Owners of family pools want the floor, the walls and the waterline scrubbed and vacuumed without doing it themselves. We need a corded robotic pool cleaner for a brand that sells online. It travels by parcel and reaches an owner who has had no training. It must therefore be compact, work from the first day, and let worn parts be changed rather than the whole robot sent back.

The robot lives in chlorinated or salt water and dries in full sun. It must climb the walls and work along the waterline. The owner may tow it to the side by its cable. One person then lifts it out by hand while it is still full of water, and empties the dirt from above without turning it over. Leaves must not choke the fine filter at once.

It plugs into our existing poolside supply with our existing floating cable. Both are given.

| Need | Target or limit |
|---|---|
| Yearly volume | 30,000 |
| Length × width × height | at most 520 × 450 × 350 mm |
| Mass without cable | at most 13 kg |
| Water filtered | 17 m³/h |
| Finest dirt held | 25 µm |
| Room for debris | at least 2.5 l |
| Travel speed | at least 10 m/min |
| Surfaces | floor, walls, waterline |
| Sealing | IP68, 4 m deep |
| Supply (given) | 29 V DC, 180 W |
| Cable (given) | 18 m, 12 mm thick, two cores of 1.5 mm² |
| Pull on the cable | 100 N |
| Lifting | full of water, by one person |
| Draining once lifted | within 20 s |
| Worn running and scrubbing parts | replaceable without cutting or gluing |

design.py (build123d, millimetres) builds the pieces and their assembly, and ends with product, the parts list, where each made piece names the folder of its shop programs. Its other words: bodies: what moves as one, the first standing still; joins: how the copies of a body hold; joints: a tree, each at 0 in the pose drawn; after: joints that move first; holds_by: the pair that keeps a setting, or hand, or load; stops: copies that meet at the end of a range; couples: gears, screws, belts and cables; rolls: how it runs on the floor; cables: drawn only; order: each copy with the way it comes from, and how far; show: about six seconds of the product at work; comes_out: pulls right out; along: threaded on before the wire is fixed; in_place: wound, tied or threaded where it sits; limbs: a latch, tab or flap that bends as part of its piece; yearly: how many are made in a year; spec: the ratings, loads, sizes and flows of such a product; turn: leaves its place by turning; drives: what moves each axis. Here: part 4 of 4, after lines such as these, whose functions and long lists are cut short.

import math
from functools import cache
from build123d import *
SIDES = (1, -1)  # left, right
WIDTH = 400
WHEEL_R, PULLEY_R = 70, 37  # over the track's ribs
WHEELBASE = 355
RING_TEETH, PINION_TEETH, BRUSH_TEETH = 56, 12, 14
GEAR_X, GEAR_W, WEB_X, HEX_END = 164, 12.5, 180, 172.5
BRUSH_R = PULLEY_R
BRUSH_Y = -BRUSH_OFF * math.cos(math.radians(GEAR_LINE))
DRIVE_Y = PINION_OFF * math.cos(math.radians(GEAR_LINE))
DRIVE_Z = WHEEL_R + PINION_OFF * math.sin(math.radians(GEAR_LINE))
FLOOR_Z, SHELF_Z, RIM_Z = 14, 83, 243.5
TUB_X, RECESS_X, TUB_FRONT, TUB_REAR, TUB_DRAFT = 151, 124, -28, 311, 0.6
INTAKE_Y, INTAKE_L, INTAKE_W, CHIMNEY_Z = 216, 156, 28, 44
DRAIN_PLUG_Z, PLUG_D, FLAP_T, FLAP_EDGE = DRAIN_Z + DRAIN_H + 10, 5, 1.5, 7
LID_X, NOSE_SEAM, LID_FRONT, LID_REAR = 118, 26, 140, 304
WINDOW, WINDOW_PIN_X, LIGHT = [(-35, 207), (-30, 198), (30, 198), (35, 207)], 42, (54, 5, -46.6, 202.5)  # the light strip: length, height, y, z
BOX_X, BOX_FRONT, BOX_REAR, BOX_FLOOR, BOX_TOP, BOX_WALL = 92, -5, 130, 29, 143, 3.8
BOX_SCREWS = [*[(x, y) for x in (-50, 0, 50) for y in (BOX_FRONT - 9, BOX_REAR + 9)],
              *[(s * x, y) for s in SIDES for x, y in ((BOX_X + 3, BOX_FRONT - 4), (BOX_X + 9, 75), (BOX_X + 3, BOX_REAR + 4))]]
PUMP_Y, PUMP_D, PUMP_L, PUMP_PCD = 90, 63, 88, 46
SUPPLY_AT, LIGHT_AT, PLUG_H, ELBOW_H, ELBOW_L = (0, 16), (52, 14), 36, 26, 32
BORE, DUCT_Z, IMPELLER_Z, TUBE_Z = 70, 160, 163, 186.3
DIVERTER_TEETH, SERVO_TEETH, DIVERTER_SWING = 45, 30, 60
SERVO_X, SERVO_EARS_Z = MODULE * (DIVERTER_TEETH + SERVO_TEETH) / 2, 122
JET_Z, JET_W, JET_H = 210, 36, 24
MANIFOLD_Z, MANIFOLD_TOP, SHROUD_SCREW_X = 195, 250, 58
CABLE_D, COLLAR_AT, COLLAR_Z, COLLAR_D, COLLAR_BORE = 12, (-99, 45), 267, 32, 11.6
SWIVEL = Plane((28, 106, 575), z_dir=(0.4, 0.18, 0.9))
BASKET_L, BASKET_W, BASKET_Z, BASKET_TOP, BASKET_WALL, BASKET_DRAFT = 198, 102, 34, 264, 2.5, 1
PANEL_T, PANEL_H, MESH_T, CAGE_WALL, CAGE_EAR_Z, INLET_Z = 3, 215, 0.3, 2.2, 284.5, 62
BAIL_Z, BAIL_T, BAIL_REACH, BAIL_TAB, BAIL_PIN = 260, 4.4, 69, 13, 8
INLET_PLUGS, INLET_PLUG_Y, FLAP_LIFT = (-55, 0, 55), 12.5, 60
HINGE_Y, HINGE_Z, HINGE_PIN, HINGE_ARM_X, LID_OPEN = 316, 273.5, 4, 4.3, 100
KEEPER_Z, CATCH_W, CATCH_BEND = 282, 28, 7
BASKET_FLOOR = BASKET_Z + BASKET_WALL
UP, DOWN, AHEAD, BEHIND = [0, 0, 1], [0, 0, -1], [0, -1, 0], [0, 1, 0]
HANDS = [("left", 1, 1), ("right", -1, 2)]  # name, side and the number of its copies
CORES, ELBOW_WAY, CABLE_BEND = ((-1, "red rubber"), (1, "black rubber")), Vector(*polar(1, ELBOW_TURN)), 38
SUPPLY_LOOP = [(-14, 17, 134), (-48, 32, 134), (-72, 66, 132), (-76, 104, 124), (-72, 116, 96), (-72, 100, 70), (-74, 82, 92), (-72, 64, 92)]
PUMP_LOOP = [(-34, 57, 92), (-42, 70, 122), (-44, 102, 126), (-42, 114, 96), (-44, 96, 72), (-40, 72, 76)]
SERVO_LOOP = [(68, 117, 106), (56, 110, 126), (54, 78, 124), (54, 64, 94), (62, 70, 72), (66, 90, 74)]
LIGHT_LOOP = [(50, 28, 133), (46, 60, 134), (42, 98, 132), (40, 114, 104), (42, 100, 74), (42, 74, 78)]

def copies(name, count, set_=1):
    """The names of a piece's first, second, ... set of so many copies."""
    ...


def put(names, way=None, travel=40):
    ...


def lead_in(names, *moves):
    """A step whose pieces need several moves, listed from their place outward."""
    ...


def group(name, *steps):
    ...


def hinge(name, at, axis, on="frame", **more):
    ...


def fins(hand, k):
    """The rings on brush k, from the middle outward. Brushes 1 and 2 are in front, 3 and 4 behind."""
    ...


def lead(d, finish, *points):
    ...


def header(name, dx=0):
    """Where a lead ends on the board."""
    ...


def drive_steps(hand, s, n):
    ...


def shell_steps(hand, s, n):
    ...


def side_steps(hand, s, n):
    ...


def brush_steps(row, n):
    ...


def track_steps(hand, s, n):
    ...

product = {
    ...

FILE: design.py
    # the O-rings, the intake's seal, the springs' end coils and the keyed rings of fins are stretched on
    "joins": [
        *([seal, "Motor cover-1", "press"] for seal in copies("Lip seal", 4, 2)), ["Servo shaft-1", "Servo output-1", "press"], ["Intake seal-1", "Chassis-1", "press"],
        ["Window-1", "Nose-1", "glue"], ["Status light-1", "Window-1", "glue"], ["Deck seal-1", "Deck-1", "glue"],
        ["Drain flap-1", "Chassis-1", "snap"], ["Inlet flap-1", "Basket-1", "snap"], ["Cable collar-1", "Shroud-1", "snap"], *([f"Side cover-{n}", "Chassis-1", "snap"] for n in (1, 2)),
        *([f"{a}-{n}", b if "-" in b else f"{b}-{n}", "press"] for n in (1, 2) for a, b in (
            ("Hinge pin", "Basket seat-1"), ("Bail pin", "Bail-1"), ("Brush axle", "Brush support"), ("Basket spring", "Chassis-1"),
            ("Carrier O-ring", "Seal carrier"), ("Bearing outer ring", "Seal carrier"), ("Bearing inner ring", "Gear motor shaft"))),
        *([seal, f"Seal carrier-{n}", "press"] for n in (1, 2) for seal in copies("Lip seal", 2, n)),
        *([name, f"Brush tube-{k}", "press"] for hand, s, n in HANDS for k in (n, n + 2) for name in (*fins(hand, k), f"Brush end-{k}", f"Brush adapter-{k}")),
        *(join for size in ("Long", "Short") for n in (1, 2) for join in ([f"{size} mesh-{n}", f"{size} filter panel-{n}", "overmould"], [f"{size} lip-{n}", f"{size} filter panel-{n}", "overmould"], [f"{size} screen-{n}", "Cage-1", "glue"])),
    ],

    "joints": [
        *(hinge(f"{hand} {name}", (s * GEAR_X, y, z), (1, 0, 0)) for hand, s, n in HANDS for name, y, z in (
            ("wheel", 0, WHEEL_R), ("pinion", DRIVE_Y, DRIVE_Z), ("front brush", BRUSH_Y, BRUSH_R), ("rear brush", WHEELBASE, PULLEY_R))),
        hinge("impeller", (0, PUMP_Y, IMPELLER_Z), UP),  # seen from above it turns anticlockwise, which lifts the water and tightens its screw
        hinge("diverter", (0, PUMP_Y, TUBE_Z), UP, range=[-DIVERTER_SWING, DIVERTER_SWING]),
        hinge("servo", (SERVO_X, PUMP_Y, TUBE_Z), UP),
        hinge("lid", (0, HINGE_Y, HINGE_Z), (-1, 0, 0), range=[0, LID_OPEN], after={"catch": CATCH_BEND}, holds_by=["Lid-1", "Shroud-1"]),
        {"name": "basket", "type": "slide", "on": "frame", "moves": "basket", "at": [0, INTAKE_Y, BASKET_Z], "axis": UP, "range": [0, 280], "comes_out": True,
         "after": {"catch": CATCH_BEND, "lid": LID_OPEN}, "holds_by": "hand"},  # the shut lid holds it on its seat; when the lid opens, its springs lift it 6 mm
        {"name": "cage", "type": "slide", "on": "basket", "moves": "cage", "at": [0, INTAKE_Y, BASKET_FLOOR], "axis": UP, "range": [0, 240], "comes_out": True,
         "after": {"catch": CATCH_BEND, "lid": LID_OPEN}, "holds_by": "hand"},
        hinge("bail", (0, INTAKE_Y, BAIL_Z), (1, 0, 0), on="basket", range=[0, 180], after={"catch": CATCH_BEND, "lid": LID_OPEN}, holds_by="hand"),
        hinge("swivel", SWIVEL.origin, SWIVEL.z_dir, slack=True),
    ],
    "limbs": [{"name": "catch", "of": "Lid-1", "box": [[-CATCH_W / 2 - 0.8, LID_FRONT - 3, 261], [CATCH_W / 2 + 0.8, LID_FRONT + 7, 295]], "at": [0, LID_FRONT + 5.2, 260], "axis": [-1, 0, 0], "range": [0, CATCH_BEND]},
              {"name": "inlet flap", "of": "Inlet flap-1", "box": [[-INTAKE_L, INTAKE_Y - 30, INLET_Z - 1], [INTAKE_L, INTAKE_Y + 7, INLET_Z + 3]], "at": [0, INTAKE_Y + 7, INLET_Z + FLAP_T],
               "axis": [-1, 0, 0], "range": [0, FLAP_LIFT]}],
    "stops": [{"joint": "lid", "at": 0, "between": ["Lid-1", "Basket-1"]}, {"joint": "lid", "at": LID_OPEN, "between": ["Lid-1", "Tail-1"]},
              {"joint": "basket", "at": 0, "between": ["Basket-1", "Basket seat-1"]}, {"joint": "cage", "at": 0, "between": ["Cage-1", "Basket-1"]},
              *({"joint": "bail", "at": at, "between": ["Bail-1", "Basket-1"]} for at in (0, 180))],
    "couples": [
        *(couple for hand, s, n in HANDS for couple in (
            {"follows": f"{hand} pinion", "drive": f"{hand} wheel", "ratio": RING_TEETH / PINION_TEETH, "between": [f"Pinion-{n}", f"Wheel-{n}"]},
            {"follows": f"{hand} front brush", "drive": f"{hand} wheel", "ratio": RING_TEETH / BRUSH_TEETH, "between": [f"Brush gear-{n}", f"Wheel-{n}"]},
            {"follows": f"{hand} rear brush", "drive": f"{hand} wheel", "between": [f"Pulley-{n}", f"Wheel-{n}"], "belt": f"Track-{n}"})),
        {"follows": "servo", "drive": "diverter", "ratio": -DIVERTER_TEETH / SERVO_TEETH, "between": ["Servo gear-1", "Diverter-1"]},
    ],
    "rolls": {"along": AHEAD, "wheels": [[f"{hand} rear brush", *fins(hand, n + 2)] for hand, s, n in HANDS], "driven_by": "left rear brush"},
    "drives": [
        *({"joint": f"{hand} wheel", "by": [f"Gear motor-{n}", f"Gear motor shaft-{n}"], "rated": 4, "peak": 6, "speed": 165} for hand, s, n in HANDS),
        {"joint": "impeller", "by": ["Pump motor-1", "Pump motor shaft-1"], "rated": 0.27, "peak": 0.6, "speed": 16800},
        {"joint": "diverter", "by": ["Servo-1", "Servo output-1"], "rated": 0.45, "peak": 1.3, "speed": 200},
    ],
    # Rails. 29 V 6.2 A comes from the poolside supply, whose button cuts it, by the blue cable, swivel, plug and socket to J1, fuse F1 and two chokes.
    #   A carrier modem ahead of the chokes takes the supply's commands over the same two cores, and reports a full filter or a fault.
    #   5 V 3 A from the board's step-down converter feeds the servo, the Hall sensors and the light; 3.3 V feeds the processor and the gyroscope.
    # Pump motor, 4 A: low-side MOSFET that a comparator chops at 9 A, its peak torque; the processor holds it to 80 W while both gear motors are at their limit; J2, two leads. Gear motors, 1.1 A each: an H-bridge that limits at 1.5 A,
    #   J3 and J4, a five-core lead that also brings their Hall pulses to the processor. Servo: J5, three cores. Light: a transistor, J6, two cores through its socket and plug.
    # The blue cable floats and is 18 m long; the anchor takes its pull, and it bends on to its plug unloaded. It is drawn only to just beyond the swivel
    # The leads from the motor cover hang in loops beside the pump motor, so that they are plugged up with the cover lying beside the housing.
    "cables": [
        lead(CABLE_D, "#2f5fc4 rubber", (*(Vector(*SUPPLY_AT, DUCT_Z + ELBOW_H) + ELBOW_WAY * ELBOW_L), ELBOW_WAY), (*(Vector(*COLLAR_AT, DUCT_Z + ELBOW_H) - ELBOW_WAY * CABLE_BEND), ELBOW_WAY),
             (*COLLAR_AT, DUCT_Z + ELBOW_H + CABLE_BEND, UP), (*COLLAR_AT, COLLAR_Z + 10, UP), (-96, 52, 325), (-66, 66, 391), (-25, 82, 461), (*(SWIVEL.origin - SWIVEL.z_dir * 26), SWIVEL.z_dir)),
        {"d": CABLE_D, "finish": "#2f5fc4 rubber", "through": [["swivel", list(SWIVEL.origin + SWIVEL.z_dir * k), list(SWIVEL.z_dir)] for k in (78, 130)]},
        *(lead(2.4, finish, (SUPPLY_AT[0], SUPPLY_AT[1] + 2 * s, DUCT_Z - 14, DOWN), *((x + 1.5 * s, y + s, z) for x, y, z in SUPPLY_LOOP), header("supply", 2 * s)) for s, finish in CORES),
        *(lead(2.2, finish, (8 * s, PUMP_Y - 22.4, BOX_TOP - PUMP_L + 1, AHEAD), (8 * s - 8, 53, 66 + 2 * s), *((x + 1.5 * s, y, z + s) for x, y, z in PUMP_LOOP), header("pump", 2 * s)) for s, finish in CORES),
        *(lead(3.5, "black rubber", (s * 5.5, DRIVE_Y, DRIVE_Z - 8, DOWN), (s * 8, DRIVE_Y + 7, 78), (s * 30, 46, 74), header(hand)) for hand, s, n in HANDS),
        lead(2.5, "black rubber", (SERVO_X, PUMP_Y + 10.1, SERVO_EARS_Z - 22, BEHIND), *SERVO_LOOP, header("servo")),
        lead(4, "black rubber", (0, LIGHT[2] + 7, LIGHT[3], BEHIND), (0, -24, LIGHT[3] + 1, BEHIND), (16, -6, 212), (40, 8, 217), (*LIGHT_AT, DUCT_Z + PLUG_H, DOWN)),
        lead(3, "black rubber", (*LIGHT_AT, DUCT_Z - 14, DOWN), *LIGHT_LOOP, header("light")),
    ],
    "order": [
        group("servo", put(["Servo-1", "Servo output-1"]), put("Servo shaft-1", UP)),
        group("cover", put("Motor cover-1"), put(["Pump motor-1", "Pump motor shaft-1"], DOWN, 60), put(copies("Pump screw", 4), UP),
              *(put(seal, UP) for seal in copies("Lip seal", 4, 2)), put("@servo", DOWN, 100), put(copies("Servo screw", 4), DOWN),
              put(["Supply socket-1", "Light socket-1"], UP), put(["Supply nut-1", "Light nut-1"], DOWN, 20)),
        group("motor unit", put("Motor housing-1"), put("Control board-1", UP, 120), put(copies("Board screw", 4), UP, 120), *(step for hand in HANDS for step in drive_steps(*hand)),
              put("Housing seal-1", UP), put("@cover", UP, 100), put(copies("Cover screw", len(BOX_SCREWS)), UP)),
        group("nose", put("Nose-1"), put("Window-1", BEHIND), put("Status light-1", BEHIND), put("Nose float-1", BEHIND)),
        *(group(f"{size.lower()} panel {n}", put(f"{size} mesh-{n}"), put(f"{size} filter panel-{n}", way, 10), put(f"{size} lip-{n}", [-k for k in way], 10))
          for size, n, way in (("Long", 1, AHEAD), ("Long", 2, BEHIND), ("Short", 1, [-1, 0, 0]), ("Short", 2, [1, 0, 0]))),
        group("cage", put("Cage-1"), put(copies("Long screen", 2) + copies("Short screen", 2), UP, 230)),
        group("basket", put("Basket-1"), put("Inlet flap-1", UP, 220), *(put(f"@{size} panel {n}", UP, 240) for size in ("short", "long") for n in (1, 2)),
              put("Bail-1", UP), put("Bail pin-1", [1, 0, 0]), put("Bail pin-2", [-1, 0, 0]), put("@cage", UP, 240)),
        group("deck", put("Deck-1"), {**put("Deck seal-1"), "in_place": "wound"}),
        group("anchor", put("Cable anchor-1"), put("Cable clamp-1", [1, 0, 0]), put(copies("Clamp screw", 2), [-1, 0, 0])),
        put("Chassis-1"), put("Skirt-1", DOWN), put(copies("Skirt screw", 6), DOWN), put("Drain flap-1", BEHIND), put(copies("Basket spring", 2), UP, 240), put("Intake seal-1", UP, 240),
        put("Bumper-1", AHEAD), put("@nose", AHEAD, 100), lead_in(copies("Bumper screw", 2) + copies("Nose screw", 4), [0, 120, 0], [0, 0, 200]),
        *(step for hand in HANDS for step in shell_steps(*hand)),
        lead_in("@motor unit", [0, 0, 40], [0, 60, 0], [0, 0, 260]), lead_in("@deck", [0, 0, 40], [0, 56, 0], [0, 0, 120]),
        *(step for hand, s, n in HANDS for step in (put(f"{hand.title()} outlet-1", [s, 0, 0]), put(copies("Outlet screw", 2, n), [-s, 0, 0], 15), put(f"Wall float-{n}", UP, 120))),
        put("Impeller-1", UP, 120), put("Shaft screw-3", UP, 120), put("Pump duct-1", UP, 120), put(copies("Duct screw", 4), UP, 120), put("Diverter-1", UP, 120), put("Servo gear-1", UP, 120),
        put("Shaft screw-4", UP, 120), lead_in("Supply plug-1", [0, 0, 35], [0, 23, 0], [0, 0, 100]), lead_in("Light plug-1", [0, 0, 35], [0, 23, 0], [0, 0, 100]),
        lead_in("@anchor", [0, 0, 5], [0, 10, 0], [0, 0, 120]), put(copies("Anchor screw", 2), UP, 120), put("Manifold-1", UP, 120), put(copies("Manifold screw", 4), UP, 120),
        *side_steps(*HANDS[0]), put("Handle-1", [-1, 0, 0], 60), *side_steps(*HANDS[1]),
        put(copies("Handle screw", 4), UP), put("Handle float-1", UP), put("Handle cap-1", UP), put(copies("Cap screw", 2), BEHIND),
        *brush_steps("front", 1), *brush_steps("rear", 2), *(step for hand in HANDS for step in track_steps(*hand)),
        put(copies("Foot screw", 4), DOWN),  # only now, when the wheel houses have centred the motor unit
        lead_in("Basket seat-1", [0, 0, 3.5], [0, 220, 0]), put(copies("Seat screw", 4), UP, 80),
        lead_in("Shroud-1", [0, 0, 6], [0, 30, 6], [0, 0, 60]), put("Grille-1", UP, 60), put(copies("Shroud screw", 2), UP, 60), put("Cable collar-1", UP, 30),
        put("@basket", UP, 280), {**put("Lid-1", UP, 80), "turn": {"at": [0, HINGE_Y, HINGE_Z], "axis": [-1, 0, 0], "angle": 60}},
        *(put(f"Hinge pin-{n}", [s, 0, 0], 160) for hand, s, n in HANDS), put("Tail-1", BEHIND, 90), put(copies("Tail screw", 4), BEHIND), put(["Swivel-1", "Swivel rotor-1"], UP),
    ],
    "show": [
        {"light": True, "seconds": 0.3},
        {"move": {"inlet flap": FLAP_LIFT, "impeller": 720}, "seconds": 0.2},
        {"move": {"left wheel": 330, "right wheel": 330, "impeller": 3600}, "seconds": 2, "steady": True},
        {"move": {"diverter": DIVERTER_SWING, "impeller": 5400}, "seconds": 0.8},
        {"move": {"left wheel": 0, "right wheel": 0, "diverter": -DIVERTER_SWING, "impeller": 9000}, "seconds": 1.8, "steady": True},
        {"move": {"inlet flap": 0, "catch": CATCH_BEND}, "seconds": 0.2},
        {"move": {"lid": LID_OPEN}, "seconds": 0.8},
        {"move": {"bail": 90}, "seconds": 0.4},
        {"move": {"basket": 200}, "seconds": 0.9},
    ],
    "spec": {"grams": 11500, "size": [None, WIDTH, None], "volts": 29, "watts": 180, "ip": 68,
             # 17 m3/h: through the intake into the basket, and from behind the filter to the top outlet and to one of the side jets
             "flows": [{"of": "water", "bar": 0.03, "in": [0, INTAKE_Y, FLOOR_Z + 5], "out": [0, INTAKE_Y, 150], "open": {"inlet flap": FLAP_LIFT}, "bore": 15},
                       {"of": "water", "bar": 0.03, "in": [0, TUB_REAR - 15, 120], "out": [0, PUMP_Y, MANIFOLD_TOP + 15], "bore": 10},
                       *({"of": "water", "bar": 0.03, "in": [0, PUMP_Y, JET_Z], "out": [s * TUB_X, PUMP_Y, JET_Z], "open": {"diverter": s * DIVERTER_SWING}, "bore": 20} for s in SIDES)]},
}
